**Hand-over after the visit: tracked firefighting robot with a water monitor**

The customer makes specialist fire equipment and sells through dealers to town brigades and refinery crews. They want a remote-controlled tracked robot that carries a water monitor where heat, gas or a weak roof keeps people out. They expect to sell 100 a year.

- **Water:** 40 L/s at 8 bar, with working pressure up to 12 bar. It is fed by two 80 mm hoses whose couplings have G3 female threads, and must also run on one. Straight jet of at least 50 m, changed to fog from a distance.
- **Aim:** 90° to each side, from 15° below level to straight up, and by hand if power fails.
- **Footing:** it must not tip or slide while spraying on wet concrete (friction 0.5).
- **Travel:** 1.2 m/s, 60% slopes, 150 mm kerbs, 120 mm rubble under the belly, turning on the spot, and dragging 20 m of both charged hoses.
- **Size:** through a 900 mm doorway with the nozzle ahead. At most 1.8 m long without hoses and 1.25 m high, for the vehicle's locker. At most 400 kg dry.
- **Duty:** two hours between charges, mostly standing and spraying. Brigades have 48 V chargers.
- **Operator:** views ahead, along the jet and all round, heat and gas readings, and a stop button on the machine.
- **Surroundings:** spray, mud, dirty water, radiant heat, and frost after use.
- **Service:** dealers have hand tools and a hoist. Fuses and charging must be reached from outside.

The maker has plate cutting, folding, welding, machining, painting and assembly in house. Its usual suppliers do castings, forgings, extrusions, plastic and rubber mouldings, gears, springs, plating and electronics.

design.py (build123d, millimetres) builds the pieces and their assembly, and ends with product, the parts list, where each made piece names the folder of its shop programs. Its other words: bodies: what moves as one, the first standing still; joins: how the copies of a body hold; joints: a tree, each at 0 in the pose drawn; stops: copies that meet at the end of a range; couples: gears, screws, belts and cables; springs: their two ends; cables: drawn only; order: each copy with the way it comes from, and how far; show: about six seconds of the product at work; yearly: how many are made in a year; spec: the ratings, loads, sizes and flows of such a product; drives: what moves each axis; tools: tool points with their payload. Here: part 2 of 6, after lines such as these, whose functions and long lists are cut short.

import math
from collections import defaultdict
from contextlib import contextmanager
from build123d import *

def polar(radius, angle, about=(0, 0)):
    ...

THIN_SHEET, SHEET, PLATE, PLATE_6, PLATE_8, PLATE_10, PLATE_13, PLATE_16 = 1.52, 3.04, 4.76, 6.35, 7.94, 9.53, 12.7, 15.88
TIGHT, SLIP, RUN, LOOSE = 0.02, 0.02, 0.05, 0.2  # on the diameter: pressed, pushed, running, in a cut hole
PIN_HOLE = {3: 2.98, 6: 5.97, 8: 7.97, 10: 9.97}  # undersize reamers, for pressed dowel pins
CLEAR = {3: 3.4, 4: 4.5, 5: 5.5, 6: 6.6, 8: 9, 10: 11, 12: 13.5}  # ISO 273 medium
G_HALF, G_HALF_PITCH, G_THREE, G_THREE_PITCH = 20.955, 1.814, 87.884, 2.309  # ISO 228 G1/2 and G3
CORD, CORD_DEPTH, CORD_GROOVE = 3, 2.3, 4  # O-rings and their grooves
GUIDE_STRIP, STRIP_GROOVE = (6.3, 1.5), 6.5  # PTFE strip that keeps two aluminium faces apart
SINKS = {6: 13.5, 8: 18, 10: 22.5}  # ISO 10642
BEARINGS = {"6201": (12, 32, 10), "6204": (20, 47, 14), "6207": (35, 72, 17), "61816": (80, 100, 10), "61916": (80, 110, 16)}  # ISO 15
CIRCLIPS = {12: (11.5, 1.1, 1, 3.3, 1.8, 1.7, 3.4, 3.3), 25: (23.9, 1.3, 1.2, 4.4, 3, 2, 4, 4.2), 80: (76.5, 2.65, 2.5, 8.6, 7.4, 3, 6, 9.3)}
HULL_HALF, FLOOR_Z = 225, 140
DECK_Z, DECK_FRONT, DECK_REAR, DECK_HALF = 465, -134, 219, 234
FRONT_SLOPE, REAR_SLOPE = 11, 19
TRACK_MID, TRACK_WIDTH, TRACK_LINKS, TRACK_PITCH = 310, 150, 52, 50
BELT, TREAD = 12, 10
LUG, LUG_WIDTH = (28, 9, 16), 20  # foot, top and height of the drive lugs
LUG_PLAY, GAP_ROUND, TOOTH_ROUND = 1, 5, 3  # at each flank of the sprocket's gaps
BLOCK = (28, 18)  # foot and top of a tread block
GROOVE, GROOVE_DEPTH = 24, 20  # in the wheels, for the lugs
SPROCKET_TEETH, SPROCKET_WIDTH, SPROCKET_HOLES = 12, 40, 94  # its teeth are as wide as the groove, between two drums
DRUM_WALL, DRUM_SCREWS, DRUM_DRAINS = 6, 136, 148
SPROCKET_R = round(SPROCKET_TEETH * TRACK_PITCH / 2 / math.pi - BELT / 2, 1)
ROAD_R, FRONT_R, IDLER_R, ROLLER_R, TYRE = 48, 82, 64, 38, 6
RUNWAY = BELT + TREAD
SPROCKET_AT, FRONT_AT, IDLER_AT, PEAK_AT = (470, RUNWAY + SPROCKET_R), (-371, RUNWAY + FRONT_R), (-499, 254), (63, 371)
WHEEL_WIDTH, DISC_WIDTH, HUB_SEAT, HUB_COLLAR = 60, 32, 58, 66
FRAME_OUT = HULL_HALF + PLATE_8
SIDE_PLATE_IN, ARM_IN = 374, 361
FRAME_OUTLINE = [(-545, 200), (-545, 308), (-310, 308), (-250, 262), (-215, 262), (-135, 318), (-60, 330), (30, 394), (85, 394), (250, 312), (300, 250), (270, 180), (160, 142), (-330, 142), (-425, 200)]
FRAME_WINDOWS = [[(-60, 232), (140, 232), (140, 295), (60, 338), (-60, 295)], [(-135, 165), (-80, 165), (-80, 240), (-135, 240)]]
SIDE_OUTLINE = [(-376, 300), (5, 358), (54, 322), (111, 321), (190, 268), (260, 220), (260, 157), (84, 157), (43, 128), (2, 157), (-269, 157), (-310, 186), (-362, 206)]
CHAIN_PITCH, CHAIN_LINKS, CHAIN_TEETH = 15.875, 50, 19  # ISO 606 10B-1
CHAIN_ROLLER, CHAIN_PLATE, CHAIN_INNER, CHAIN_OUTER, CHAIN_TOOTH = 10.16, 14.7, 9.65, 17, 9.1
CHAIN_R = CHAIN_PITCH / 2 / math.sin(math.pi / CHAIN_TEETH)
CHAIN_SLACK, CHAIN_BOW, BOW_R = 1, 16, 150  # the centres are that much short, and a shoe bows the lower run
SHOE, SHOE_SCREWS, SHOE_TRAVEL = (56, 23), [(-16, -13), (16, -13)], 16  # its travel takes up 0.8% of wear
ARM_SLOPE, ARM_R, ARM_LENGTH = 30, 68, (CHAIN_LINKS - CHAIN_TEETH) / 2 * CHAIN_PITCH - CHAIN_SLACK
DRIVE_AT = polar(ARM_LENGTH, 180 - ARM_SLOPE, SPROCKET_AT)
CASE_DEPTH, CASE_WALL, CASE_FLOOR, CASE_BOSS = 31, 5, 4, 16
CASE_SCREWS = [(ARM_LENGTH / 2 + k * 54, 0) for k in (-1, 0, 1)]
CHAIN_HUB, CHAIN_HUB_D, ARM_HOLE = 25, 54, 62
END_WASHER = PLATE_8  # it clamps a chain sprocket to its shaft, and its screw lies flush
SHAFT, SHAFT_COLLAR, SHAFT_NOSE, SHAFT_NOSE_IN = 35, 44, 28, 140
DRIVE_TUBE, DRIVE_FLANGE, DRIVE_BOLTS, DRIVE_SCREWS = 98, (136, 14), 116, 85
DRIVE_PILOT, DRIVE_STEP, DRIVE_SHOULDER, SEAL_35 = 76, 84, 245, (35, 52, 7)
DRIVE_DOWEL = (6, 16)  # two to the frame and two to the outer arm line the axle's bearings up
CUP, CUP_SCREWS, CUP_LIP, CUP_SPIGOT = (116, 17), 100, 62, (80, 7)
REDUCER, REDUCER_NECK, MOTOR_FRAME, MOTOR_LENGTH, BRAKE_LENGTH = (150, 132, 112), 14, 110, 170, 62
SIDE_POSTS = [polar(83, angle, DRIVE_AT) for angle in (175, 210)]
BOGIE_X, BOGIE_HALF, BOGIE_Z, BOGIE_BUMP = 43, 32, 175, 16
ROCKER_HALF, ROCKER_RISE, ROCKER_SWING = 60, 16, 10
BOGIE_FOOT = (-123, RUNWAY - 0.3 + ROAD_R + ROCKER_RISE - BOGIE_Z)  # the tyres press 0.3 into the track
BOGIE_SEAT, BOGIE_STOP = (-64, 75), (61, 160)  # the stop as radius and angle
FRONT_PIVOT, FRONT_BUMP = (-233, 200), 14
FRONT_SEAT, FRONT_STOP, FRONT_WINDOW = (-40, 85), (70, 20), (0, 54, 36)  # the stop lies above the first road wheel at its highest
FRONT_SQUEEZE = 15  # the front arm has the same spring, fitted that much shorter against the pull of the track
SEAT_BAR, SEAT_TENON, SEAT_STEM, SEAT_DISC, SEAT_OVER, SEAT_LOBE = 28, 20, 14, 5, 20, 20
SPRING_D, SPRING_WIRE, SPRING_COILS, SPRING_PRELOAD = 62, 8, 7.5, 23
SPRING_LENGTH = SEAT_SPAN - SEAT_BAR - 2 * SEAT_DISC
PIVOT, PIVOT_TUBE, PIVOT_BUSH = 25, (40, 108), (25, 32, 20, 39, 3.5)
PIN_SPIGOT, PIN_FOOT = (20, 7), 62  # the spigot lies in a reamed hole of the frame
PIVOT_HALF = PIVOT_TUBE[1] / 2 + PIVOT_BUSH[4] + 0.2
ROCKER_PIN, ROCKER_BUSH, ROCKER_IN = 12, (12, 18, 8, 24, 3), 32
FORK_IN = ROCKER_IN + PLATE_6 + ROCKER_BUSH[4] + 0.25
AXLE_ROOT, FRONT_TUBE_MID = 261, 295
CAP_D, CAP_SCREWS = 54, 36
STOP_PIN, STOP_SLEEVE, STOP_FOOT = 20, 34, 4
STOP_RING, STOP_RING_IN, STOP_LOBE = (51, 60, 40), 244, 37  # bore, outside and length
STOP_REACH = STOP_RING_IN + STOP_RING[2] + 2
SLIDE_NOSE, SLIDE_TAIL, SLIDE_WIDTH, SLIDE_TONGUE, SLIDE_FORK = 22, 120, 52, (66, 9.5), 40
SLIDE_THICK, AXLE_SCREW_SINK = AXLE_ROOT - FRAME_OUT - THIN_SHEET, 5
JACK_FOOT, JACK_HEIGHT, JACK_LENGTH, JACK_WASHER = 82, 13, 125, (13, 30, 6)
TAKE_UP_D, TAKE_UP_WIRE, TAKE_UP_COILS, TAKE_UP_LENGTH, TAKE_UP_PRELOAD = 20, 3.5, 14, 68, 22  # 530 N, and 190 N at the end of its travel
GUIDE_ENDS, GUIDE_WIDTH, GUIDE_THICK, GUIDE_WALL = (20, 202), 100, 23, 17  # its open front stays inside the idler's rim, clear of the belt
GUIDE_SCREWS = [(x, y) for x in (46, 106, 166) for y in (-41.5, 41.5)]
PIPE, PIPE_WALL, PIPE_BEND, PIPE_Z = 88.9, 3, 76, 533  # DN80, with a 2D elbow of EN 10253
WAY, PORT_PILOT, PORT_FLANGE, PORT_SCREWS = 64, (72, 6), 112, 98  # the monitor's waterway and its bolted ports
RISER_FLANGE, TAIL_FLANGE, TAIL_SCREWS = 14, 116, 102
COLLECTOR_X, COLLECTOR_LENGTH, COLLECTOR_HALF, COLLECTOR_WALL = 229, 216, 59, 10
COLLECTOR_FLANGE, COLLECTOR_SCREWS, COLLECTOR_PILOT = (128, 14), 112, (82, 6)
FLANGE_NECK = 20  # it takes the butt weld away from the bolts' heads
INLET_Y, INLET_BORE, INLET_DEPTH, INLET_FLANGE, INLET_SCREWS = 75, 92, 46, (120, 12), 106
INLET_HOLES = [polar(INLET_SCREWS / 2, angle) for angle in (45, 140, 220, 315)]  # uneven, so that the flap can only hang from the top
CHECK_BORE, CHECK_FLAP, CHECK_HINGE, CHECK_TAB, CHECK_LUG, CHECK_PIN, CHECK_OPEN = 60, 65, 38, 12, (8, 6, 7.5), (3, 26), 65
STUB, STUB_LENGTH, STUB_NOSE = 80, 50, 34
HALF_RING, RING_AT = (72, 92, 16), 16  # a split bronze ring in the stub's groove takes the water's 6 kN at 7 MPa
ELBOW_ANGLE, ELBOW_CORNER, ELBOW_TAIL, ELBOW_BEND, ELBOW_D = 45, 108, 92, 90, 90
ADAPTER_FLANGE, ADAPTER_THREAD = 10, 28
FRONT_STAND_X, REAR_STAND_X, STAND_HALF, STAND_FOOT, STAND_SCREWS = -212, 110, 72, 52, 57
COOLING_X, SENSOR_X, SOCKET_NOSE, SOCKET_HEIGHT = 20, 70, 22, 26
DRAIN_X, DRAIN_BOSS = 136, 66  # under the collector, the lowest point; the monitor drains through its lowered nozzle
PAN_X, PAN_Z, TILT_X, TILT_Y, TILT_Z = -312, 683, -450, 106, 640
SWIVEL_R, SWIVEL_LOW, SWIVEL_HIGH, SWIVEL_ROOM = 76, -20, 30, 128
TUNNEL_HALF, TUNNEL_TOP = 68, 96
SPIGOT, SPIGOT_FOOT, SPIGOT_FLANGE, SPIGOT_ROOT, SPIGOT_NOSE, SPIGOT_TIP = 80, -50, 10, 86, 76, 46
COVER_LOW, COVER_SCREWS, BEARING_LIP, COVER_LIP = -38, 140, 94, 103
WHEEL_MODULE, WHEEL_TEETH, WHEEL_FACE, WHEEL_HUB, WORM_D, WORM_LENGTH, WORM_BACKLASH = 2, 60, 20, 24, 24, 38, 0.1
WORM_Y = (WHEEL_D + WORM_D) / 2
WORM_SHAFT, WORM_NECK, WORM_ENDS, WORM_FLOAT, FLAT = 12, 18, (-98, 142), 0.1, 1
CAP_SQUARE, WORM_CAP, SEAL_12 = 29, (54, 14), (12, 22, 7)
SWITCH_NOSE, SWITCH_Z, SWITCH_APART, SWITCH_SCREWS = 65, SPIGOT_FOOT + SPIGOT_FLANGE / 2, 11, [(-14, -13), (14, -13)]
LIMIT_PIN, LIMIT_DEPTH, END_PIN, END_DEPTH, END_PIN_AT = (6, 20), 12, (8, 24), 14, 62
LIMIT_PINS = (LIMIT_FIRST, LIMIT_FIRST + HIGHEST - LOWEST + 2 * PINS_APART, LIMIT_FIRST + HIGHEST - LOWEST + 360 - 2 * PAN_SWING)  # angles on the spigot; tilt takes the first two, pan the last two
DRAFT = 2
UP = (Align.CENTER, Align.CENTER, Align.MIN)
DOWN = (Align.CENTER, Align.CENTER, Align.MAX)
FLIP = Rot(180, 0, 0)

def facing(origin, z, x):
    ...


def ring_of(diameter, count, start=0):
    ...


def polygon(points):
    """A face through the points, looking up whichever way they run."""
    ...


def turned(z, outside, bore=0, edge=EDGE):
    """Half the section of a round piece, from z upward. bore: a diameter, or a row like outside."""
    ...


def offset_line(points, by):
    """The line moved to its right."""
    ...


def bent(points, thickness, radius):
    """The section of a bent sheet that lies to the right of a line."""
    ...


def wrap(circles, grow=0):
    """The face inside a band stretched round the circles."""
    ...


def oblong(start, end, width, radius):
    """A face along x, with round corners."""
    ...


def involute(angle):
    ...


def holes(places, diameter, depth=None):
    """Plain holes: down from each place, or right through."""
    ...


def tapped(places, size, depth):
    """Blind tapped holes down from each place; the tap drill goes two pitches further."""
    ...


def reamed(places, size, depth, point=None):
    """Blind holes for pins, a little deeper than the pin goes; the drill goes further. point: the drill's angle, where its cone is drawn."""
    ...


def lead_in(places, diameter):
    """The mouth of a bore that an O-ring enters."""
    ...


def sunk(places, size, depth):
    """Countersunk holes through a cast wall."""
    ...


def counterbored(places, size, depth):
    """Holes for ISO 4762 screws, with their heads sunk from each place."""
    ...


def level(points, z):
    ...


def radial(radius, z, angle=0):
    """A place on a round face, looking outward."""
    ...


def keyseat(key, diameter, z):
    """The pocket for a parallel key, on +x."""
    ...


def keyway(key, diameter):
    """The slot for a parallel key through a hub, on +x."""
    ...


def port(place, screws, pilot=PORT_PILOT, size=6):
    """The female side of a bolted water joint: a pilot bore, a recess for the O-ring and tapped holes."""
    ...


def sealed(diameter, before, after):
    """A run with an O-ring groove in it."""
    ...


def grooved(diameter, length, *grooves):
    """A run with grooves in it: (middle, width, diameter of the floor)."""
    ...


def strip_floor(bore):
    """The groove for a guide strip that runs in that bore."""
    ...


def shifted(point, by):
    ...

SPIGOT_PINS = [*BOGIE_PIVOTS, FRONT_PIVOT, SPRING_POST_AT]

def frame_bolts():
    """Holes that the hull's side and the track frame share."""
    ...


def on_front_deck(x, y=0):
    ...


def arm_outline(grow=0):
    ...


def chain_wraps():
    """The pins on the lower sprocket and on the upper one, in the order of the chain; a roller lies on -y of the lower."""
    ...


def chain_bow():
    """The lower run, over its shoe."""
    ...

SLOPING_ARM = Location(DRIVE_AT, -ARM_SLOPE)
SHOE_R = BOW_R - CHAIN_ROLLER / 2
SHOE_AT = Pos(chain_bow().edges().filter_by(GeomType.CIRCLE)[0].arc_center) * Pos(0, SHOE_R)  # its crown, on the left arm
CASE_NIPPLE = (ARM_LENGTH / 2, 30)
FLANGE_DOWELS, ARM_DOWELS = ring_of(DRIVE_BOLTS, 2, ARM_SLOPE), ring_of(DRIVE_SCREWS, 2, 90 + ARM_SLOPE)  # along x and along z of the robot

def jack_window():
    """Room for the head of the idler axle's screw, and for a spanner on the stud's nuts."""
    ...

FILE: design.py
def make_track_frame():
    with BuildPart() as frame:
        with BuildSketch() as outline:
            add(polygon(FRAME_OUTLINE))
            add([polygon(window) for window in FRAME_WINDOWS], mode=Mode.SUBTRACT)
            fillet(outline.vertices(), 10)
            add(SLOPING_ARM * arm_outline())
            add(Pos(IDLER_AT) * jack_window(), mode=Mode.SUBTRACT)
        extrude(amount=PLATE_8)
        frame_bolts()
        holes(SPIGOT_PINS, PIN_SPIGOT[0])
        holes([DRIVE_AT], DRIVE_STEP + LOOSE)
        holes([SLOPING_ARM * Pos(p) for p in FLANGE_DOWELS], PIN_HOLE[DRIVE_DOWEL[0]])
        holes([SPROCKET_AT], CUP_SPIGOT[0] + RUN)
        holes([SLOPING_ARM * Pos(ARM_LENGTH, 0) * Pos(p) for p in ring_of(CUP_SCREWS, 4, 45)], 8)
    return frame.part


def make_side_plate():
    with BuildPart() as plate:
        with BuildSketch() as outline:
            add(polygon(SIDE_OUTLINE))
            fillet(outline.vertices(), 8)
            add(SLOPING_ARM * arm_outline(2), mode=Mode.SUBTRACT)
        extrude(amount=PLATE)
        holes(SIDE_POSTS, CLEAR[8])
        holes([shifted(p, FRONT_PIVOT) for p in ring_of(CAP_SCREWS, 3)], CLEAR[6])
    return plate.part


def make_outer_arm():
    with BuildPart() as arm:
        with BuildSketch():
            add(arm_outline())
            with Locations(*(SHOE_AT * Pos(x, y + SHOE_TRAVEL / 2) for x, y in SHOE_SCREWS)):
                SlotCenterToCenter(SHOE_TRAVEL, CLEAR[8], rotation=90, mode=Mode.SUBTRACT)
        extrude(amount=PLATE_8)
        holes([(0, 0)], ARM_HOLE)
        holes([(ARM_LENGTH, 0)], CUP_SPIGOT[0] + RUN)
        with Locations(*level(ring_of(DRIVE_SCREWS, 6, 30), PLATE_8)):
            CounterSinkHole(CLEAR[6] / 2, SINKS[6] / 2, counter_sink_angle=90)
        holes(ARM_DOWELS, DRIVE_DOWEL[0] + SLIP)
        holes([shifted(p, (ARM_LENGTH, 0)) for p in ring_of(CUP_SCREWS, 4, 45)], 8)
        holes([*CASE_SCREWS, CASE_NIPPLE], 6)
    return arm.part


def make_right_outer_arm():
    with BuildPart() as arm:
        mirror(make_outer_arm(), about=Plane.XZ)
    return arm.part


SHOE_HEIGHT, SHOE_RELIEF = CHAIN_HUB - PLATE_8, (CHAIN_PLATE - CHAIN_ROLLER) / 2 + 0.4


def shoe_outline(relief=0):
    with BuildSketch(mode=Mode.PRIVATE) as outline:
        Rectangle(*SHOE, align=(Align.CENTER, Align.MAX))
        with Locations((0, -SHOE_R)):
            Circle(SHOE_R - relief, mode=Mode.INTERSECT)
        fillet(outline.vertices().filter_by(lambda corner: abs(corner.X) > 1), 4)
    return outline.sketch


def make_chain_shoe():
    """The chain's rollers run on its rib; z = 0 lies on the outer arm."""
    with BuildPart() as shoe:
        extrude(shoe_outline(SHOE_RELIEF), SHOE_HEIGHT)
        extrude(Pos(0, 0, SHOE_HEIGHT) * shoe_outline(), -CHAIN_TOOTH)
        holes(SHOE_SCREWS, 8)
    return shoe.part


def make_shoe_plate():
    """It shuts the shoe's two slots from behind."""
    with BuildPart() as plate:
        with BuildSketch():
            with Locations((0, SHOE_SCREWS[0][1])):
                RectangleRounded(SHOE[0], 2 * SHOE_TRAVEL + CLEAR[8] + 3, 4)
        extrude(amount=-SHEET)
        holes(SHOE_SCREWS, CLEAR[8])
    return plate.part


def make_chain_case():
    with BuildPart() as case:
        extrude(arm_outline(), CASE_DEPTH)
        fillet(case.edges().group_by(Axis.Z)[-1], CASE_FLOOR)
        with BuildSketch():
            add(arm_outline(-CASE_WALL))
            with Locations(*CASE_SCREWS):
                Circle(CASE_BOSS / 2, mode=Mode.SUBTRACT)
        extrude(amount=CASE_DEPTH - CASE_FLOOR, mode=Mode.SUBTRACT)
        holes(CASE_SCREWS, CLEAR[6])
    return case.part


def make_drive_housing():
    """z = 0 lies on the track frame."""
    length, shoulder, step = ARM_IN - FRAME_OUT, DRIVE_SHOULDER - FRAME_OUT, PLATE_8 - CORD_DEPTH
    nose, seat = PLATE + PLATE_8 - 1, (BEARINGS["6207"][1], BEARINGS["6207"][2] + 1)  # H7: both bearings slide in with their shaft
    with BuildPart() as housing:
        revolve(turned(-nose, [(DRIVE_PILOT, nose - step), (DRIVE_STEP, step), DRIVE_FLANGE, (DRIVE_TUBE, length - DRIVE_FLANGE[1])],
                       [(SHAFT_COLLAR, nose + shoulder - SEAL_35[2] - 1), (SEAL_35[1], SEAL_35[2] + 1), seat, (seat[0] + 1, length - shoulder - 2 * seat[1]), seat]), Axis.Z)
        holes(ring_of(DRIVE_BOLTS, 4, 45 + ARM_SLOPE), CLEAR[10])
        holes(FLANGE_DOWELS, DRIVE_DOWEL[0] + SLIP)
        reamed(level(ARM_DOWELS, length), DRIVE_DOWEL[0], DRIVE_DOWEL[1] - 7)
        tapped(level(ring_of(DRIVE_SCREWS, 6, 30), length), 6, 14)
    return housing.part


SHAFT_END = ARM_IN + CHAIN_HUB - 0.5
CHAIN_KEY_AT, NOSE_KEY_AT, SPROCKET_KEY_AT = ARM_IN + CHAIN_HUB / 2 + 1, SHAFT_NOSE_IN + 30, TRACK_MID + 2
OUTER_BEARING = ARM_IN - BEARINGS["6207"][2]


def make_drive_shaft():
    """z is the distance from the robot's middle plane."""
    collar = DRIVE_SHOULDER + BEARINGS["6207"][2]
    with BuildPart() as shaft:
        revolve(turned(SHAFT_NOSE_IN, [(SHAFT_NOSE - SLIP, HULL_HALF - SHAFT_NOSE_IN), (SHAFT - 4, SHAFT + TIGHT / 2, 6), (SHAFT + TIGHT / 2, collar - HULL_HALF - 6), (SHAFT_COLLAR, OUTER_BEARING - collar), (SHAFT + TIGHT / 2, SHAFT_END - OUTER_BEARING)]), Axis.Z)
        tapped([Pos(0, 0, SHAFT_END)], 10, 22)
        extrude(keyseat("8x7x40", SHAFT_NOSE, NOSE_KEY_AT), 10, mode=Mode.SUBTRACT)
        extrude(keyseat("10x8x22", SHAFT, CHAIN_KEY_AT), 10, mode=Mode.SUBTRACT)
    return shaft.part


SPROCKET_IN = TRACK_MID - SPROCKET_WIDTH / 2


def make_rear_axle():
    """z is the distance from the robot's middle plane."""
    collar = FRAME_OUT + BEARINGS["6207"][2]
    with BuildPart() as axle:
        revolve(turned(FRAME_OUT, [(SHAFT + TIGHT / 2, collar - FRAME_OUT), (SHAFT_COLLAR, SPROCKET_IN - collar), (SHAFT + TIGHT / 2, SHAFT_END - SPROCKET_IN)]), Axis.Z)
        tapped([Pos(0, 0, SHAFT_END)], 10, 22)
        extrude(keyseat("10x8x32", SHAFT, SPROCKET_KEY_AT), 10, mode=Mode.SUBTRACT)
        extrude(keyseat("10x8x22", SHAFT, CHAIN_KEY_AT), 10, mode=Mode.SUBTRACT)
    return axle.part


def make_axle_spacer():
    with BuildPart() as spacer:
        revolve(turned(0, [(SHAFT_COLLAR, OUTER_BEARING - SPROCKET_IN - SPROCKET_WIDTH)], SHAFT + LOOSE), Axis.Z)
    return spacer.part


def make_end_washer():
    with BuildPart() as washer:
        Cylinder(SHAFT_COLLAR / 2 + 1, END_WASHER, align=UP)
        with Locations((0, 0, END_WASHER)):
            CounterSinkHole(CLEAR[10] / 2, SINKS[10] / 2, counter_sink_angle=90)
    return washer.part


def make_bearing_cup():
    """z = 0 lies on the frame or the outer arm, which centres its spigot."""
    with BuildPart() as cup:
        revolve(turned(-CUP_SPIGOT[1], [CUP_SPIGOT, CUP], [(CUP_LIP, CUP_SPIGOT[1]), (BEARINGS["6207"][1] - TIGHT, CUP[1])]), Axis.Z)
        holes(ring_of(CUP_SCREWS, 4, 45), CLEAR[8])
    return cup.part


def sprocket_outline():
    """The lugs come in as the teeth of a rack, so the flanks are involutes of their slope; a gap looks along +x."""
    foot, top, height = LUG
    pitch_r, root, lean = SPROCKET_R + BELT / 2, SPROCKET_R - height - 2, math.atan((foot - top) / 2 / height)
    base, half = pitch_r * math.cos(lean), foot / 2 + BELT / 2 * math.tan(lean) + LUG_PLAY
    gap = lambda r: math.degrees(half / pitch_r + involute(math.acos(min(base / r, 1))) - involute(lean))
    edges, radii = [], (root, base, (base + SPROCKET_R) / 2, SPROCKET_R)
    for k in range(SPROCKET_TEETH):
        here, there = k * 360 / SPROCKET_TEETH, (k + 1) * 360 / SPROCKET_TEETH
        rise, fall = [polar(r, here + gap(r)) for r in radii], [polar(r, there - gap(r)) for r in radii[::-1]]
        edges += [Edge.make_line(polar(root, here - gap(root)), rise[0]), Edge.make_line(*rise[:2]), Edge.make_three_point_arc(*rise[1:]),
                  Edge.make_three_point_arc(rise[3], polar(SPROCKET_R, (here + there) / 2), fall[0]), Edge.make_three_point_arc(*fall[:3]), Edge.make_line(*fall[2:])]
    face = Face(Wire(edges))
    for at, radius in ((root, GAP_ROUND), (SPROCKET_R, TOOTH_ROUND)):
        face = face.fillet_2d(radius, [corner for corner in face.vertices() if abs(corner.center().length - at) < 0.01])
    return face


SPROCKET_HUB = (HUB_SEAT - RUN, (SPROCKET_WIDTH - GROOVE) / 2)
DRUM_HOLES = ring_of(DRUM_SCREWS, 4, 45)


def sprocket_blank():
    return turned(0, [SPROCKET_HUB, (2 * SPROCKET_R, GROOVE), SPROCKET_HUB], SHAFT + RUN)


def make_track_sprocket():
    with BuildPart() as sprocket:
        revolve(sprocket_blank(), Axis.Z)
        extrude(sprocket_outline(), SPROCKET_WIDTH, mode=Mode.INTERSECT)
        holes(ring_of(SPROCKET_HOLES, 8, 22.5), 25)
        holes(DRUM_HOLES, 6)
        keyway("10x8x32", SHAFT)
    return sprocket.part


def make_sprocket_drum():
    """One on each side of the teeth guides the lugs and carries the belt; z = 0 lies on the teeth."""
    rim = 2 * SPROCKET_R
    with BuildPart() as drum:
        revolve(turned(0, [(rim - 6, rim, 3), (rim, DISC_WIDTH - 3)], [(HUB_SEAT, DRUM_WALL), (rim - 2 * DRUM_WALL, DISC_WIDTH - DRUM_WALL)]), Axis.Z)
        holes(ring_of(SPROCKET_HOLES, 8, 22.5), 25)
        holes(ring_of(DRUM_DRAINS, SPROCKET_TEETH), 10)  # mud leaves each gap by one
        holes(DRUM_HOLES, CLEAR[6])
    return drum.part


# ---------------------------------------------------------------- posts and pins; z = 0 lies on the track frame
ROOT, SPIGOT_END = [FLIP], [Pos(0, 0, -PIN_SPIGOT[1]) * FLIP]  # the end that is bolted down


def on_spigot(*steps):
    return turned(-PIN_SPIGOT[1], [(PIN_SPIGOT[0] - SLIP, PIN_SPIGOT[1]), *steps])


def make_side_post():
    length = SIDE_PLATE_IN - FRAME_OUT
    with BuildPart() as post:
        revolve(turned(0, [(22, length)]), Axis.Z)
        tapped(ROOT, 12, 22)
        tapped([Pos(0, 0, length)], 8, 18)
    return post.part


def make_bogie_pin():
    shoulder = TRACK_MID - PIVOT_HALF - FRAME_OUT
    with BuildPart() as pin:
        revolve(on_spigot((PIN_FOOT, 7), (PIN_FOOT, 40, shoulder - 7), (PIVOT - RUN, 2 * PIVOT_HALF), CIRCLIPS[PIVOT][:2], (PIVOT - RUN, 3)), Axis.Z)
        tapped(SPIGOT_END, 12, 25)
    return pin.part


CAP_IN = FRONT_TUBE_MID + PIVOT_HALF


def make_front_pin():
    with BuildPart() as pin:
        revolve(on_spigot((40, FRONT_TUBE_MID - PIVOT_HALF - FRAME_OUT), (PIVOT - RUN, 2 * PIVOT_HALF)), Axis.Z)
        tapped(SPIGOT_END, 12, 25)
        tapped([Pos(0, 0, CAP_IN - FRAME_OUT)], 10, 20)
    return pin.part


def make_pivot_cap():
    height = SIDE_PLATE_IN - CAP_IN
    with BuildPart() as cap:
        revolve(turned(0, [(CAP_D, height)], [(CLEAR[10], height - 11), (18, 11)]), Axis.Z)
        tapped(level(ring_of(CAP_SCREWS, 3), height), 6, 14)
    return cap.part


def make_stop_pin():
    with BuildPart() as pin:
        revolve(turned(0, [(STOP_SLEEVE, STOP_FOOT), (STOP_PIN, STOP_REACH - FRAME_OUT - STOP_FOOT)]), Axis.Z)
        tapped(ROOT, 12, 22)
    return pin.part


def make_stop_sleeve():
    with BuildPart() as sleeve:
        revolve(turned(0, [(STOP_SLEEVE, STOP_REACH - FRAME_OUT - STOP_FOOT - 1)], STOP_PIN, edge=0), Axis.Z)
    return sleeve.part


def make_stop_ring():
    return make_ring(*STOP_RING, edge=1)


def make_spring_post():
    reach = TRACK_MID - FRAME_OUT
    with BuildPart() as post:
        revolve(on_spigot((40, 12), (SEAT_BAR, reach + SEAT_OVER - 12)), Axis.Z)
        tapped(SPIGOT_END, 12, 25)
        holes([radial(0, reach)], SEAT_STEM)
    return post.part


def make_seat_bar():
    """z = 0 is the track's middle."""
    with BuildPart() as bar:
        revolve(turned(-FORK_IN - PLATE_8, [(SEAT_TENON, PLATE_8), (SEAT_BAR, 2 * FORK_IN), (SEAT_TENON, PLATE_8)]), Axis.Z)
        holes([radial(0, 0)], SEAT_STEM)
    return bar.part


def make_seat_peg():
    """z = 0 is the track's middle."""
    reach = TRACK_MID - AXLE_ROOT
    with BuildPart() as peg:
        revolve(turned(-reach - PLATE_13, [(SEAT_TENON, PLATE_13), (SEAT_BAR, reach + SEAT_OVER)]), Axis.Z)
        holes([radial(0, 0)], SEAT_STEM)
    return peg.part


def make_spring_seat():
    guide = SPRING_D - 2 * SPRING_WIRE - 2
    with BuildPart() as seat:
        revolve(turned(-20, [(SEAT_STEM + 2 * TIGHT, 20), (SPRING_D, SEAT_DISC), (guide, 4), (guide, guide - 8, 10)]), Axis.Z)
    return seat.part


def coil(outside, wire, length):
    with BuildPart() as spring:
        revolve(turned(0, [(outside, length)], outside - 2 * wire, edge=0), Axis.Z)
    return spring.part


def make_suspension_spring():
    return coil(SPRING_D, SPRING_WIRE, SPRING_LENGTH)


def make_front_spring():
    return coil(SPRING_D, SPRING_WIRE, SPRING_LENGTH - FRONT_SQUEEZE)


def make_take_up_spring():
    return coil(TAKE_UP_D, TAKE_UP_WIRE, TAKE_UP_LENGTH)


# The idler's slide and guide: z = 0 lies on the wear plate, under the axle
SLIDE_STEPS = [(SLIDE_WIDTH, SLIDE_THICK), SLIDE_TONGUE]  # width and height
JACK_SEAT, TAKE_UP_POCKET = radial(JACK_FOOT, JACK_HEIGHT), TAKE_UP_D + 1


def slide_outline(width):
    return oblong(-SLIDE_NOSE, SLIDE_TAIL, width, 3)


def slide_fork():
    """The stud's washer bears on its root."""
    return oblong(JACK_FOOT, SLIDE_TAIL + 10, SLIDE_FORK, 4.5)


def make_tension_slide():
    with BuildPart() as slide:
        for width, height in SLIDE_STEPS:
            extrude(slide_outline(width), height)
        extrude(slide_fork(), SLIDE_THICK, mode=Mode.SUBTRACT)
        counterbored(ROOT, 12, AXLE_SCREW_SINK)
        holes([JACK_SEAT], TAKE_UP_POCKET, TAKE_UP_LENGTH)
    return slide.part


def guide_outline():
    """The front arm swings past its rear corners."""
    face = polygon([(GUIDE_ENDS[end], side * GUIDE_WIDTH / 2) for end, side in ((0, -1), (1, -1), (1, 1), (0, 1))])
    for end, radius in ((0, 12), (-1, 30)):
        face = face.fillet_2d(radius, face.vertices().group_by(Axis.X)[end])
    return face


def guide_way(width):
    return oblong(GUIDE_ENDS[0] - 10, GUIDE_ENDS[1] - GUIDE_WALL, width + LOOSE, 4.5)


def make_slide_guide():
    with BuildPart() as guide:
        extrude(guide_outline(), GUIDE_THICK)
        for width, height in SLIDE_STEPS:
            extrude(guide_way(width), height + LOOSE, mode=Mode.SUBTRACT)
        holes(GUIDE_SCREWS, CLEAR[8])
        holes([radial(GUIDE_ENDS[1], JACK_HEIGHT)], 12, GUIDE_WALL)
    return guide.part


def make_wear_plate():
    with BuildPart() as plate:
        extrude(guide_outline(), -THIN_SHEET)
        extrude(jack_window(), -THIN_SHEET, mode=Mode.SUBTRACT)
        holes(GUIDE_SCREWS, CLEAR[8])
    return plate.part


# ---------------------------------------------------------------- suspension arms; their origin is the pivot
def ring_centre(radius, angle, bump):
    """Midway between the places of the stop's pin at rest and at full bump."""
    return polar(radius * math.cos(math.radians(bump / 2)), angle + bump / 2)


BOGIE_RING, FRONT_RING = ring_centre(*BOGIE_STOP, BOGIE_BUMP), ring_centre(*FRONT_STOP, FRONT_BUMP)


def make_bogie_arm():
    lift = polar(math.hypot(ROCKER_HALF, ROCKER_RISE), ROCKER_SWING - math.degrees(math.atan2(ROCKER_RISE, ROCKER_HALF)))[1] + 6.5  # where an axle screw's head stops the rocker
    with BuildPart() as arm:
        with BuildSketch():
            add(wrap([(0, 0, 30), (*BOGIE_SEAT, SEAT_LOBE), (*BOGIE_RING, 30)]))
            with Locations(BOGIE_RING):
                Circle(STOP_LOBE)
            add(wrap([(0, 0, 29), (*BOGIE_FOOT, 16)]))
            with Locations(shifted(BOGIE_FOOT, (0, lift + 9))):
                RectangleRounded(2 * ROCKER_HALF + 22, 18, 6)
        extrude(amount=PLATE_8)
        holes([(0, 0)], PIVOT_TUBE[0] + LOOSE)
        holes([BOGIE_RING], STOP_RING[1] + LOOSE)
        holes([BOGIE_SEAT], SEAT_TENON + LOOSE)
        holes([BOGIE_FOOT], ROCKER_PIN)
    return arm.part


FRONT_REACH = (FRONT_AT[0] - FRONT_PIVOT[0], FRONT_AT[1] - FRONT_PIVOT[1])


def make_front_arm():
    with BuildPart() as arm:
        with BuildSketch():
            add(wrap([(0, 0, 36), (*FRONT_RING, STOP_LOBE + 3), (*FRONT_SEAT, SEAT_LOBE)]))
            add(wrap([(0, 0, 35), (*FRONT_REACH, 24)]))
        extrude(amount=PLATE_13)
        holes([(0, 0)], PIVOT_TUBE[0] + LOOSE)
        holes([FRONT_RING], STOP_RING[1] + LOOSE)
        holes([FRONT_WINDOW[:2]], FRONT_WINDOW[2])
        holes([FRONT_SEAT], SEAT_TENON + LOOSE)
        holes([FRONT_REACH], CLEAR[12])
    return arm.part


TUBE_NIPPLE = radial(PIVOT_TUBE[0] / 2, 0)


def make_pivot_tube():
    with BuildPart() as tube:
        revolve(turned(-PIVOT_TUBE[1] / 2, [PIVOT_TUBE], PIVOT_BUSH[1]), Axis.Z)
        holes([TUBE_NIPPLE], 6, 8)
    return tube.part


ROCKER_AXLES = [(-ROCKER_HALF, -ROCKER_RISE), (ROCKER_HALF, -ROCKER_RISE)]


def make_rocker_plate():
    with BuildPart() as plate:
        extrude(wrap([(0, 0, 18), *((*p, 15) for p in ROCKER_AXLES)]), PLATE_6)
        holes([(0, 0)], ROCKER_BUSH[1])
        holes(ROCKER_AXLES, CLEAR[8])
    return plate.part


FORK_OUT = FORK_IN + PLATE_8


def make_rocker_pin():
    """z = 0 is the track's middle."""
    with BuildPart() as pin:
        revolve(turned(-FORK_OUT - 4.3, [(ROCKER_PIN - RUN, 3), CIRCLIPS[ROCKER_PIN][:2], (ROCKER_PIN - RUN, 2 * FORK_OUT + 0.2), (18, 3)]), Axis.Z)
    return pin.part


# ---------------------------------------------------------------- wheels; z = 0 is the track's middle
AXLE, WHEEL_BORE, WHEEL_BEARING = BEARINGS["6204"]
WHEEL_SEAT, BEARING_GAP = (WHEEL_BORE - TIGHT, WHEEL_BEARING), WHEEL_WIDTH - 2 * WHEEL_BEARING
RIM_WIDTH = (WHEEL_WIDTH - GROOVE) / 2


def wheel_bore(middle):
    return [WHEEL_SEAT, (middle, BEARING_GAP), WHEEL_SEAT]


def make_road_wheel():
    rim = (2 * (ROAD_R - TYRE), RIM_WIDTH)
    with BuildPart() as wheel:
        revolve(turned(-WHEEL_WIDTH / 2, [rim, (2 * (ROAD_R - GROOVE_DEPTH), GROOVE), rim], wheel_bore(41)), Axis.Z)
    return wheel.part


def make_top_roller():
    rim = (2 * ROLLER_R, RIM_WIDTH)
    with BuildPart() as roller:
        revolve(turned(-WHEEL_WIDTH / 2, [rim, (2 * (ROLLER_R - GROOVE_DEPTH) + 2, GROOVE), rim], [WHEEL_SEAT, (41, 1), (29, BEARING_GAP - 2), (41, 1), WHEEL_SEAT]), Axis.Z)
    return roller.part


def make_wheel_hub():
    seat = (HUB_SEAT - RUN, RIM_WIDTH)  # the discs are bonded on with retaining compound
    with BuildPart() as hub:
        revolve(turned(-WHEEL_WIDTH / 2, [seat, (HUB_COLLAR, GROOVE), seat], wheel_bore(41)), Axis.Z)
    return hub.part


def wheel_disc(radius, window):
    """z = 0 lies on the hub's collar; the outer side is dished."""
    rim = 2 * (radius - TYRE)
    with BuildPart() as disc:
        revolve(turned(0, [(rim, DISC_WIDTH)], [(HUB_SEAT, RIM_WIDTH), (rim - 12, DISC_WIDTH - RIM_WIDTH)]), Axis.Z)
        holes(ring_of((HUB_COLLAR + rim - 12) / 2, 6), window)
    return disc.part


def make_front_disc():
    return wheel_disc(FRONT_R, 25)


def make_idler_disc():
    return wheel_disc(IDLER_R, 12)


def tyre(radius, width):
    with BuildPart() as ring:
        revolve(turned(0, [(2 * radius, width)], 2 * (radius - TYRE), edge=0), Axis.Z)
    return ring.part


def make_road_tyre():
    return tyre(ROAD_R, RIM_WIDTH)


def make_front_tyre():
    return tyre(FRONT_R, DISC_WIDTH)


def make_idler_tyre():
    return tyre(IDLER_R, DISC_WIDTH)


def make_road_axle():
    seat = (AXLE + TIGHT / 2, ROCKER_IN - BEARING_GAP / 2)
    with BuildPart() as axle:
        revolve(turned(-ROCKER_IN, [seat, (26, BEARING_GAP), seat]), Axis.Z)
        tapped([Pos(0, 0, ROCKER_IN), Pos(0, 0, -ROCKER_IN) * FLIP], 8, 16)
    return axle.part


def stub_axle(root):
    """z = 0 is its bolted end, at that distance from the robot's middle plane."""
    reach = TRACK_MID - WHEEL_WIDTH / 2 - root
    with BuildPart() as axle:
        revolve(turned(0, [(38, 10), (38, 27, reach - 16), (27, 6), (AXLE + TIGHT / 2, WHEEL_WIDTH - 0.5)]), Axis.Z)
        tapped(ROOT, 12, 24)
        tapped([Pos(0, 0, reach + WHEEL_WIDTH - 0.5)], 10, 20)
    return axle.part


def make_wheel_axle():
    return stub_axle(AXLE_ROOT)


def make_roller_axle():
    return stub_axle(FRAME_OUT)


def make_bearing_spacer():
    with BuildPart() as spacer:
        revolve(turned(-BEARING_GAP / 2, [(26, BEARING_GAP)], AXLE + LOOSE), Axis.Z)
    return spacer.part


# ---------------------------------------------------------------- bought parts of the running gear
TRACK_WHEELS = [(*SPROCKET_AT, SPROCKET_R), (*PEAK_AT, ROLLER_R), (*IDLER_AT, IDLER_R), (*FRONT_AT, FRONT_R)]


def make_track():
    """Rubber track 150 x 50 x 52: staggered tread blocks outside, one row of drive lugs inside."""
    line = wrap(TRACK_WHEELS, BELT / 2).outer_wire()
    start = line.param_at_point((SPROCKET_AT[0], TREAD + BELT / 2, 0))

    def row(foot, top, height, phase):
        blocks = []
        for k in range(TRACK_LINKS):
            at = (start + (k + phase) / TRACK_LINKS) % 1
            way = line % at
            end = math.copysign(BELT / 2, height) + height
            blocks.append(Location(line @ at, math.degrees(math.atan2(way.Y, way.X))) * polygon([(-foot / 2, 0), (foot / 2, 0), (foot / 2, end - height), (top / 2, end), (-top / 2, end), (-foot / 2, end - height)]))
        return blocks

    with BuildPart() as track:
        for side, phase in ((-1, 0), (1, 0.5)):
            with BuildSketch():
                add(wrap(TRACK_WHEELS, BELT))
                add(row(*BLOCK, -TREAD - 1, phase))
                add(wrap(TRACK_WHEELS), mode=Mode.SUBTRACT)
                add(wrap(TRACK_WHEELS, RUNWAY), mode=Mode.INTERSECT)
            extrude(amount=side * TRACK_WIDTH / 2)
        extrude(row(*LUG, 0), LUG_WIDTH / 2, both=True)
    return track.part


def chain_pins():
    """The chain's pins, clockwise from the top of the upper sprocket."""
    lower, upper = chain_wraps()
    top = [(k * CHAIN_PITCH - CHAIN_SLACK, CHAIN_R) for k in range(math.ceil(ARM_LENGTH / CHAIN_PITCH))]
    links, run = CHAIN_LINKS - len(top + lower + upper) + 1, chain_bow()
    bowed = sorted(((p.X, p.Y) for p in run.positions([k / links for k in range(1, links)])), reverse=True)
    return top + lower + bowed + upper


def make_drive_chain():
    pins = chain_pins()
    with BuildPart() as chain:
        with BuildSketch(Plane.XY.offset(CHAIN_INNER / 2), Plane.XY.offset(-CHAIN_OUTER / 2)):
            for by, mode in ((2 - CHAIN_PLATE / 2, Mode.ADD), (CHAIN_PLATE / 2 - 2, Mode.SUBTRACT)):
                add(polygon(offset_line([pins[-1], *pins, pins[0]], by)[1:-1]), mode=mode)
            with Locations(*pins):
                Circle(CHAIN_PLATE / 2)
        extrude(amount=(CHAIN_OUTER - CHAIN_INNER) / 2)
        with Locations(*pins):
            Cylinder(CHAIN_ROLLER / 2, CHAIN_INNER)
    return chain.part


def make_chain_sprocket():
    """z = 0 lies on the bearing; a gap looks along +x."""
    seat, tip = CHAIN_ROLLER / 2 + 0.15, CHAIN_R + 4
    with BuildPart() as sprocket:
        with BuildSketch(Plane.XY.offset(CHAIN_HUB - CHAIN_TOOTH)):
            Circle(tip)
            with PolarLocations(0, CHAIN_TEETH):
                add(wrap([(CHAIN_R, 0, seat), (tip + 4, 0, seat + 2.5)]), mode=Mode.SUBTRACT)
        extrude(amount=CHAIN_TOOTH)
        Cylinder(CHAIN_HUB_D / 2, CHAIN_HUB, align=UP)
        holes([(0, 0)], SHAFT + TIGHT)
        keyway("10x8x22", SHAFT)
    return sprocket.part


# The gear motor: z = 0 lies on the hull's wall, the motor points along +x
MOTOR_AXIS = Location((REDUCER[0] - REDUCER[1] / 2, 0, -REDUCER_NECK - REDUCER[2] / 2), (0, 90, 0))


def make_drive_reducer():
    with BuildPart() as reducer:
        with Locations(((REDUCER[0] - REDUCER[1]) / 2, 0, -REDUCER_NECK)):
            Box(*REDUCER, align=DOWN)
        fillet(reducer.edges().filter_by(Axis.Z).group_by(Axis.X)[0], 40)
        Cylinder(DRIVE_FLANGE[0] / 2, REDUCER_NECK, align=DOWN)
        holes([(0, 0)], SHAFT_COLLAR + 1.1)
        holes([Pos(0, 0, -29.95)], 80.1, 30.1)
        holes(ring_of(DRIVE_BOLTS, 4, 45), 10, 18)
    return reducer.part


def make_drive_output():
    with BuildPart() as output:
        revolve(turned(-REDUCER_NECK - REDUCER[2], [(SHAFT_COLLAR + 1, REDUCER_NECK + REDUCER[2] - 60), (80, 30), (SHAFT_COLLAR + 1, 28)], SHAFT_NOSE), Axis.Z)
        keyway("8x7x40", SHAFT_NOSE)
    return output.part


def make_drive_motor():
    with BuildPart() as motor:
        Box(MOTOR_FRAME, MOTOR_FRAME, MOTOR_LENGTH, align=UP)
        chamfer(motor.edges().filter_by(Axis.Z), 16)
        with Locations((MOTOR_FRAME / 2 + 6, 0, MOTOR_LENGTH - 30)):
            Box(12, 44, 44)  # socket for the phases
    return motor.part


def make_drive_brake():
    with BuildPart() as brake:
        revolve(turned(0, [(103, BRAKE_LENGTH - 18), (62, 18)], edge=2), Axis.Z)  # brake, then encoder
    return brake.part


# ---------------------------------------------------------------- pipework
ALONG_X, ALONG_Y = Rot(0, 90, 0), Rot(-90, 0, 0)  # they turn z that way
RISER_TOP = PAN_Z + SPIGOT_FOOT
RISER_NECK, PIPE_RUN = RISER_TOP - RISER_FLANGE - PIPE_Z - PIPE_BEND, COLLECTOR_X - COLLECTOR_FLANGE[1] - FLANGE_NECK - PAN_X
PIPE_SOCKETS = COOLING_SOCKET, SENSOR_SOCKET = [Pos(x - PAN_X, 0, PIPE / 2) for x in (COOLING_X, SENSOR_X)]


def pipe(points, radius, diameter):
    """A round solid along a line with bends."""
    with BuildPart(mode=Mode.PRIVATE) as solid:
        with BuildLine() as path:
            FilletPolyline(*points, radius=radius)
        with BuildSketch(Plane(Vector(points[0]), z_dir=Vector(points[1]) - Vector(points[0]))):
            Circle(diameter / 2)
        sweep(path=path.line)
    return solid.part


def boss(place, steps, z=0):
    """A round solid along z of that place."""
    return place * Solid.revolve(turned(z, steps, edge=0), 360, Axis.Z)

def inside_corners(solid):
    """The edges at which two faces meet in a hollow."""
    corners = ShapeList()
    for edge in solid.edges():
        normals = [face.normal_at(edge @ 0.45) for face in solid.faces() if any(edge.is_same(other) for other in face.edges())]
        kink = normals[0] - normals[-1]
        if kink.length > 0.15 and solid.is_inside(edge @ 0.45 + kink.normalized() / 2, 1e-4):
            corners.append(edge)
    return corners


def pillow(circles, half, radius, grow=0):
    """A rounded body to both sides of the parting z = 0, with draft."""
    with BuildPart(mode=Mode.PRIVATE) as solid:
        extrude(wrap(circles, grow), half + grow, taper=DRAFT)
        fillet(solid.edges().group_by(Axis.Z)[-1], radius + grow)
        mirror(about=Plane.XY)
    return solid.part


def drafted_disc(plane, diameter, thickness, pull):
    """A disc whose back is drafted to both sides of the parting; thickness is at its thinnest."""
    reach = diameter / 2 + 1
    ridge = reach * math.tan(math.radians(1.5))
    with BuildPart(mode=Mode.PRIVATE) as disc:
        extrude(Plane.XZ * polygon([(-reach, 0), (reach, 0), (reach, thickness), (0, thickness + ridge), (-reach, thickness)]), reach, both=True)
        Cylinder(diameter / 2, 2 * (thickness + ridge) + 2, mode=Mode.INTERSECT)
    return (plane if abs(plane.z_dir.dot(Vector(pull))) > 0.9 else Plane(plane.origin, x_dir=pull, z_dir=plane.z_dir)) * disc.part


def pipe_section():
    """Where pipe and elbow meet; the origin is the corner of the bend, under the pan axis."""
    with BuildSketch(Plane.YZ.offset(PIPE_BEND), mode=Mode.PRIVATE) as section:
        Circle(PIPE / 2)
        Circle(PIPE / 2 - PIPE_WALL, mode=Mode.SUBTRACT)
    return Plane.YZ.offset(PIPE_BEND) * section.sketch_local


def make_feed_pipe():
    with BuildPart() as tube:
        extrude(pipe_section(), PIPE_RUN - PIPE_BEND)
        holes(PIPE_SOCKETS, SOCKET_NOSE, 12)
    return tube.part


def make_pipe_elbow():
    with BuildPart() as elbow:
        revolve(pipe_section(), Axis((PIPE_BEND, 0, PIPE_BEND), (0, 1, 0)), 90)
    return elbow.part


def make_riser_flange():
    pilot = PORT_PILOT[0]
    with BuildPart() as flange:
        revolve(turned(-RISER_FLANGE - RISER_NECK, [(PIPE, RISER_NECK), (PORT_FLANGE, RISER_FLANGE)],
                       [(PIPE - 2 * PIPE_WALL, pilot, RISER_NECK), (pilot, RISER_FLANGE - CORD_DEPTH), (pilot + 2 * CORD_GROOVE, CORD_DEPTH)]), Axis.Z)
        holes(ring_of(PORT_SCREWS, 6), 6)
    return flange.part


def make_pipe_flange():
    """z = 0 lies on the collector."""
    pilot, depth = COLLECTOR_PILOT
    with BuildPart() as flange:
        revolve(turned(-COLLECTOR_FLANGE[1] - FLANGE_NECK, [(PIPE, FLANGE_NECK), COLLECTOR_FLANGE, (pilot - 0.1, depth)],
                       [(PIPE - 2 * PIPE_WALL, pilot - 8, FLANGE_NECK), (pilot - 8, COLLECTOR_FLANGE[1] + depth)]), Axis.Z)
        holes(ring_of(COLLECTOR_SCREWS, 4, 45), CLEAR[8])
    return flange.part


def make_pipe_socket():
    with BuildPart() as socket:
        revolve(turned(-5, [(SOCKET_NOSE - LOOSE, 5), (32, SOCKET_HEIGHT)], [(14, 14, 5), (19.5, 19.5, SOCKET_HEIGHT - 15), (G_HALF, G_HALF, 15)]), Axis.Z)
    return socket.part


def pipe_stand(height, slope):
    """height: from its heel on the deck to the pipe's axis."""
    with BuildPart() as stand:
        extrude(Plane.XZ * bent([polar(STAND_FOOT, slope), (0, 0), (0, height - 12)], PLATE, 6), STAND_HALF, both=True)
        holes([Pos(PLATE + 1, 0, height) * ALONG_X], PIPE, PLATE + 2)
        holes([Rot(0, -slope, 0) * Pos(STAND_FOOT - 16, y, PLATE) for y in (-STAND_SCREWS, STAND_SCREWS)], CLEAR[8], PLATE)
    return stand.part


def make_front_stand():
    return pipe_stand(PIPE_Z - on_front_deck(FRONT_STAND_X).position.Z, FRONT_SLOPE)


def make_rear_stand():
    return pipe_stand(PIPE_Z - DECK_Z, 0)


# The collector's origin is the middle of its front face; it is parted at z = 0
COLLECTOR_OUTLINE = [(72, 0, 58), (124, 3 - INLET_Y, 62), (124, INLET_Y - 3, 62)]
COLLECTOR_FRONT = Rot(0, -90, 0)
COLLECTOR_INLETS = [facing((COLLECTOR_LENGTH, y, 0), (1, 0, 0), (0, 0, 1)) for y in (-INLET_Y, INLET_Y)]
COLLECTOR_DRAIN = Pos(DRAIN_X, 0, -DRAIN_BOSS) * FLIP
COLLECTOR_PAD = (112, (84, 76), 69)


def collector_outside():
    with BuildPart(mode=Mode.PRIVATE) as outside:
        add(pillow(COLLECTOR_OUTLINE, COLLECTOR_HALF + 3, 44))
        add(boss(ALONG_X, [(COLLECTOR_FLANGE[0], 22), (COLLECTOR_FLANGE[0], 104, 22), (104, 20)]))
        with BuildSketch(Plane.XY.offset(COLLECTOR_HALF - 4)):
            with Locations((COLLECTOR_PAD[0], 0)):
                RectangleRounded(*COLLECTOR_PAD[1], 10)
        extrude(amount=COLLECTOR_PAD[2] - COLLECTOR_HALF + 4, taper=10)
        fillet(inside_corners(outside.part), 8)
        add(boss(COLLECTOR_DRAIN, [(58, 38, 10)], -10))
        for place in COLLECTOR_INLETS:
            add(boss(place, [(104, INLET_FLANGE[0], 56), (INLET_FLANGE[0], 30)], -86))
    return outside.part


def collector_core(prints=1):
    with BuildPart(mode=Mode.PRIVATE) as core:
        add(pillow(COLLECTOR_OUTLINE, COLLECTOR_HALF + 3, 44, -COLLECTOR_WALL))
        add(boss(ALONG_X, [(COLLECTOR_PILOT[0] - 6, 70 + prints)], -prints))
        for place in COLLECTOR_INLETS:
            add(boss(place, [(INLET_BORE - 6, 90 + prints)], -90))
    return core.part


def make_collector():
    with BuildPart() as collector:
        add(collector_outside())
        add(collector_core(), mode=Mode.SUBTRACT)
        port(COLLECTOR_FRONT, ring_of(COLLECTOR_SCREWS, 4, 45), COLLECTOR_PILOT, 8)
        holes(COLLECTOR_INLETS, INLET_BORE, INLET_DEPTH)
        lead_in(COLLECTOR_INLETS, INLET_BORE)
        tapped([place * Pos(p) for place in COLLECTOR_INLETS for p in INLET_HOLES], 6, 14)
        holes([COLLECTOR_DRAIN], G_HALF, 2 * COLLECTOR_WALL)
    return collector.part


# The inlet stub: z = 0 lies on the collector and x is up. Its nose is the seat of the check valve's flap
STUB_BORE, ELBOW_GAP = STUB + 0.1, 0.5
NOSE_RING_AT, STUB_SEAL_AT, STUB_STRIP_AT = 20, 32, 42  # from the nose, and from the flange
FLAP_HINGE = Pos(CHECK_HINGE, 0, -STUB_NOSE - PLATE_6 / 2)


def stub_blank():
    """The nose is left long, for the lugs of the flap's hinge."""
    lugs = CHECK_LUG[2]
    grooves = [(ELBOW_GAP + RING_AT, HALF_RING[2] + LOOSE, HALF_RING[0]), (STUB_SEAL_AT, CORD_GROOVE, STUB - 0.1 - 2 * CORD_DEPTH), (STUB_STRIP_AT, STRIP_GROOVE, strip_floor(STUB_BORE))]
    return turned(-STUB_NOSE - lugs, [*sealed(INLET_BORE - 0.1, lugs + NOSE_RING_AT - CORD_GROOVE / 2, STUB_NOSE - NOSE_RING_AT - CORD_GROOVE / 2), INLET_FLANGE, *grooved(STUB - 0.4, STUB_LENGTH, *grooves)], CHECK_BORE)


def valve_seat():
    """What is cut from the nose, all round the two lugs."""
    length, width, _ = CHECK_LUG
    with BuildSketch(mode=Mode.PRIVATE) as seat:
        Circle(INLET_BORE / 2 + 12)
        Circle(CHECK_BORE / 2 - 7, mode=Mode.SUBTRACT)
        with Locations(*((CHECK_HINGE, side * (CHECK_TAB + 2 + width) / 2) for side in (-1, 1))):
            RectangleRounded(length, width, 1, mode=Mode.SUBTRACT)
    return seat.face()


def heel_room():
    """The flap's tab dips into it as it opens."""
    return oblong(CHECK_FLAP / 2 + 0.5, INLET_BORE / 2 + 8, CHECK_TAB + 2, 3.5)


def make_inlet_stub():
    with BuildPart() as stub:
        revolve(stub_blank(), Axis.Z)
        extrude(Pos(0, 0, -STUB_NOSE) * valve_seat(), -CHECK_LUG[2], mode=Mode.SUBTRACT)
        extrude(Pos(0, 0, -STUB_NOSE) * heel_room(), 2, mode=Mode.SUBTRACT)
        holes([FLAP_HINGE * ALONG_Y], PIN_HOLE[CHECK_PIN[0]])
        counterbored(level(INLET_HOLES, INLET_FLANGE[1]), 6, 6.5)
    return stub.part


def make_check_flap():
    """The origin is on its hinge."""
    with BuildPart() as flap:
        with BuildSketch():
            with Locations((-CHECK_HINGE, 0)):
                Circle(CHECK_FLAP / 2)
            add(oblong(-CHECK_HINGE, PLATE_6 / 2, CHECK_TAB, 1))
        extrude(amount=PLATE_6 / 2, both=True)
        holes([ALONG_Y], CHECK_PIN[0] + LOOSE)
    return flap.part


RING_SCREWS = (45, 135)


def half_ring_outline():
    bore, outside, _ = HALF_RING
    with BuildSketch(mode=Mode.PRIVATE) as outline:
        Circle(outside / 2 - RUN)
        Circle(bore / 2 + RUN, mode=Mode.SUBTRACT)
        with Locations((0, 0.5)):
            Rectangle(outside, outside, align=(Align.CENTER, Align.MIN), mode=Mode.INTERSECT)
    return outline.sketch


def make_half_ring():
    with BuildPart() as ring:
        extrude(half_ring_outline(), HALF_RING[2] / 2, both=True)
        holes([radial(HALF_RING[1] / 2, 0, angle) for angle in RING_SCREWS], 8, 14)
    return ring.part


# The inlet elbow's origin is the mouth of its socket; it bends toward +y and is parted at z = 0
ELBOW_SOCKET, ELBOW_MOUTH = 116, Rot(0, -90, 0)
ELBOW_PORT = Location(polar(ELBOW_TAIL, ELBOW_ANGLE, (ELBOW_CORNER, 0)), ELBOW_ANGLE) * ALONG_X
ELBOW_RINGS = [ALONG_X * Location((0, 0, RING_AT), turn - RING_SCREWS[0]) for turn in (0, 180)]
ELBOW_SCREWS = [ring * radial(ELBOW_SOCKET / 2 - 0.8, 0, angle) for ring in ELBOW_RINGS for angle in RING_SCREWS]
RING_SEAT = RING_AT + HALF_RING[2] / 2
ELBOW_BEADS = [Location(polar(ELBOW_BEND, turn - 90, (ELBOW_CORNER - ELBOW_BEND * math.tan(math.radians(ELBOW_ANGLE / 2)), ELBOW_BEND)), turn) * ALONG_X for turn in (ELBOW_ANGLE / 4, 3 * ELBOW_ANGLE / 4)]


def elbow_line(past):
    return [(-past, 0, 0), (ELBOW_CORNER, 0, 0), (*polar(ELBOW_TAIL + past, ELBOW_ANGLE, (ELBOW_CORNER, 0)), 0)]


def inlet_elbow_outside():
    with BuildPart(mode=Mode.PRIVATE) as outside:
        add(pipe(elbow_line(-8), ELBOW_BEND, ELBOW_D))
        add(boss(ALONG_X, [(ELBOW_SOCKET, 36), (ELBOW_SOCKET, 100, 8), (100, 12), (100, ELBOW_D - 2, 12)]))
        add(boss(ELBOW_PORT, [(ELBOW_D - 2, TAIL_FLANGE, 16), (TAIL_FLANGE, 16)], -32))
        fillet(inside_corners(outside.part), 8)
        with Locations(*ELBOW_BEADS):
            Torus(ELBOW_D / 2 - 4, 7.5)
    return outside.part


def inlet_elbow_core(prints=1):
    return pipe(elbow_line(prints), ELBOW_BEND, WAY + 4)


def make_inlet_elbow():
    with BuildPart() as elbow:
        add(inlet_elbow_outside())
        add(inlet_elbow_core(), mode=Mode.SUBTRACT)
        holes([ELBOW_MOUTH], HALF_RING[1], RING_SEAT)
        holes([ELBOW_MOUTH], STUB_BORE, STUB_LENGTH)
        lead_in([ELBOW_MOUTH * Pos(0, 0, -RING_SEAT)], STUB_BORE)
        port(ELBOW_PORT, ring_of(TAIL_SCREWS, 4, 45))
        sunk(ELBOW_SCREWS, 8, 14)
    return elbow.part


def make_coupling_adapter():
    """z = 0 lies on the elbow; the thread is G3."""
    pilot, depth = PORT_PILOT
    with BuildPart() as adapter:
        revolve(turned(-depth, [(pilot - 0.1, depth), (TAIL_FLANGE, ADAPTER_FLANGE), (84, 5), (G_THREE, ADAPTER_THREAD - 7), (G_THREE, G_THREE - 4, 2)], WAY), Axis.Z)
        counterbored(level(ring_of(TAIL_SCREWS, 4, 45), ADAPTER_FLANGE), 6, 6.5)
    return adapter.part


# ---------------------------------------------------------------- the swivel of both monitor axes
SWIVEL_SEAT, SWIVEL_BEARING = BEARINGS["61816"][1:]
WHEEL_HALF = WHEEL_HUB / 2
THRUST_SEAT, THRUST_BEARING = BEARINGS["61916"][1:]  # the lower bearing takes the water's thrust, 5.4 kN at 12 bar
RACE_END, RACE_START = WHEEL_HALF + SWIVEL_BEARING, -WHEEL_HALF - THRUST_BEARING
WORM_BORE, WORM_SHOULDER = BEARINGS["6201"][1], TUNNEL_HALF - BEARINGS["6201"][2] - WORM_FLOAT / 2
CAP_HOLES = [(x * CAP_SQUARE / 2, y * CAP_SQUARE / 2) for x in (-1, 1) for y in (-1, 1)]
DUST_SEAL_AT, NOSE_SEAL_AT = COVER_LOW + 4, SPIGOT_TIP - 7


def worm_frame(end):
    """z runs along the worm toward its handwheel, x toward the wheel."""
    return facing((0, WORM_Y, 0), (end, 0, 0), (0, -1, 0))


def make_swivel_spigot():
    pilot, depth = PORT_PILOT
    flange_top, (groove, wide) = SPIGOT_FOOT + SPIGOT_FLANGE, CIRCLIPS[SPIGOT][:2]
    with BuildPart() as spigot:
        revolve(turned(SPIGOT_FOOT - depth, [(pilot - 0.1, depth), (PORT_FLANGE, SPIGOT_FLANGE), *sealed(SPIGOT_ROOT, DUST_SEAL_AT - 2 - flange_top, RACE_START - DUST_SEAL_AT - 2),
                                             (SPIGOT - SLIP / 2, RACE_END - RACE_START), (groove, wide), (SPIGOT - SLIP / 2, SWIVEL_HIGH - 1 - RACE_END - wide),
                                             *sealed(SPIGOT_NOSE, NOSE_SEAL_AT - 1 - SWIVEL_HIGH, SPIGOT_TIP - NOSE_SEAL_AT - 2)], WAY), Axis.Z)
        counterbored(level(ring_of(PORT_SCREWS, 6), flange_top), 6, 6.5)
        reamed([radial(PORT_FLANGE / 2, SWITCH_Z, angle) for angle in LIMIT_PINS], LIMIT_PIN[0], LIMIT_DEPTH, 118)
        extrude(keyseat("6x6x20", SPIGOT, 0), 10, mode=Mode.SUBTRACT)
    return spigot.part


def housing_outline():
    with BuildSketch(mode=Mode.PRIVATE) as outline:
        Circle(SWIVEL_R)
        Rectangle(2 * TUNNEL_HALF, TUNNEL_TOP, align=(Align.CENTER, Align.MIN))
        fillet(outline.vertices().filter_by_position(Axis.Y, 20, 40), 12)
    return outline.sketch


HOUSING_BORES = [(SWIVEL_ROOM, WHEEL_HALF), (SWIVEL_SEAT, RACE_END), (BEARING_LIP, SWIVEL_HIGH)]  # diameter, and how far up it goes
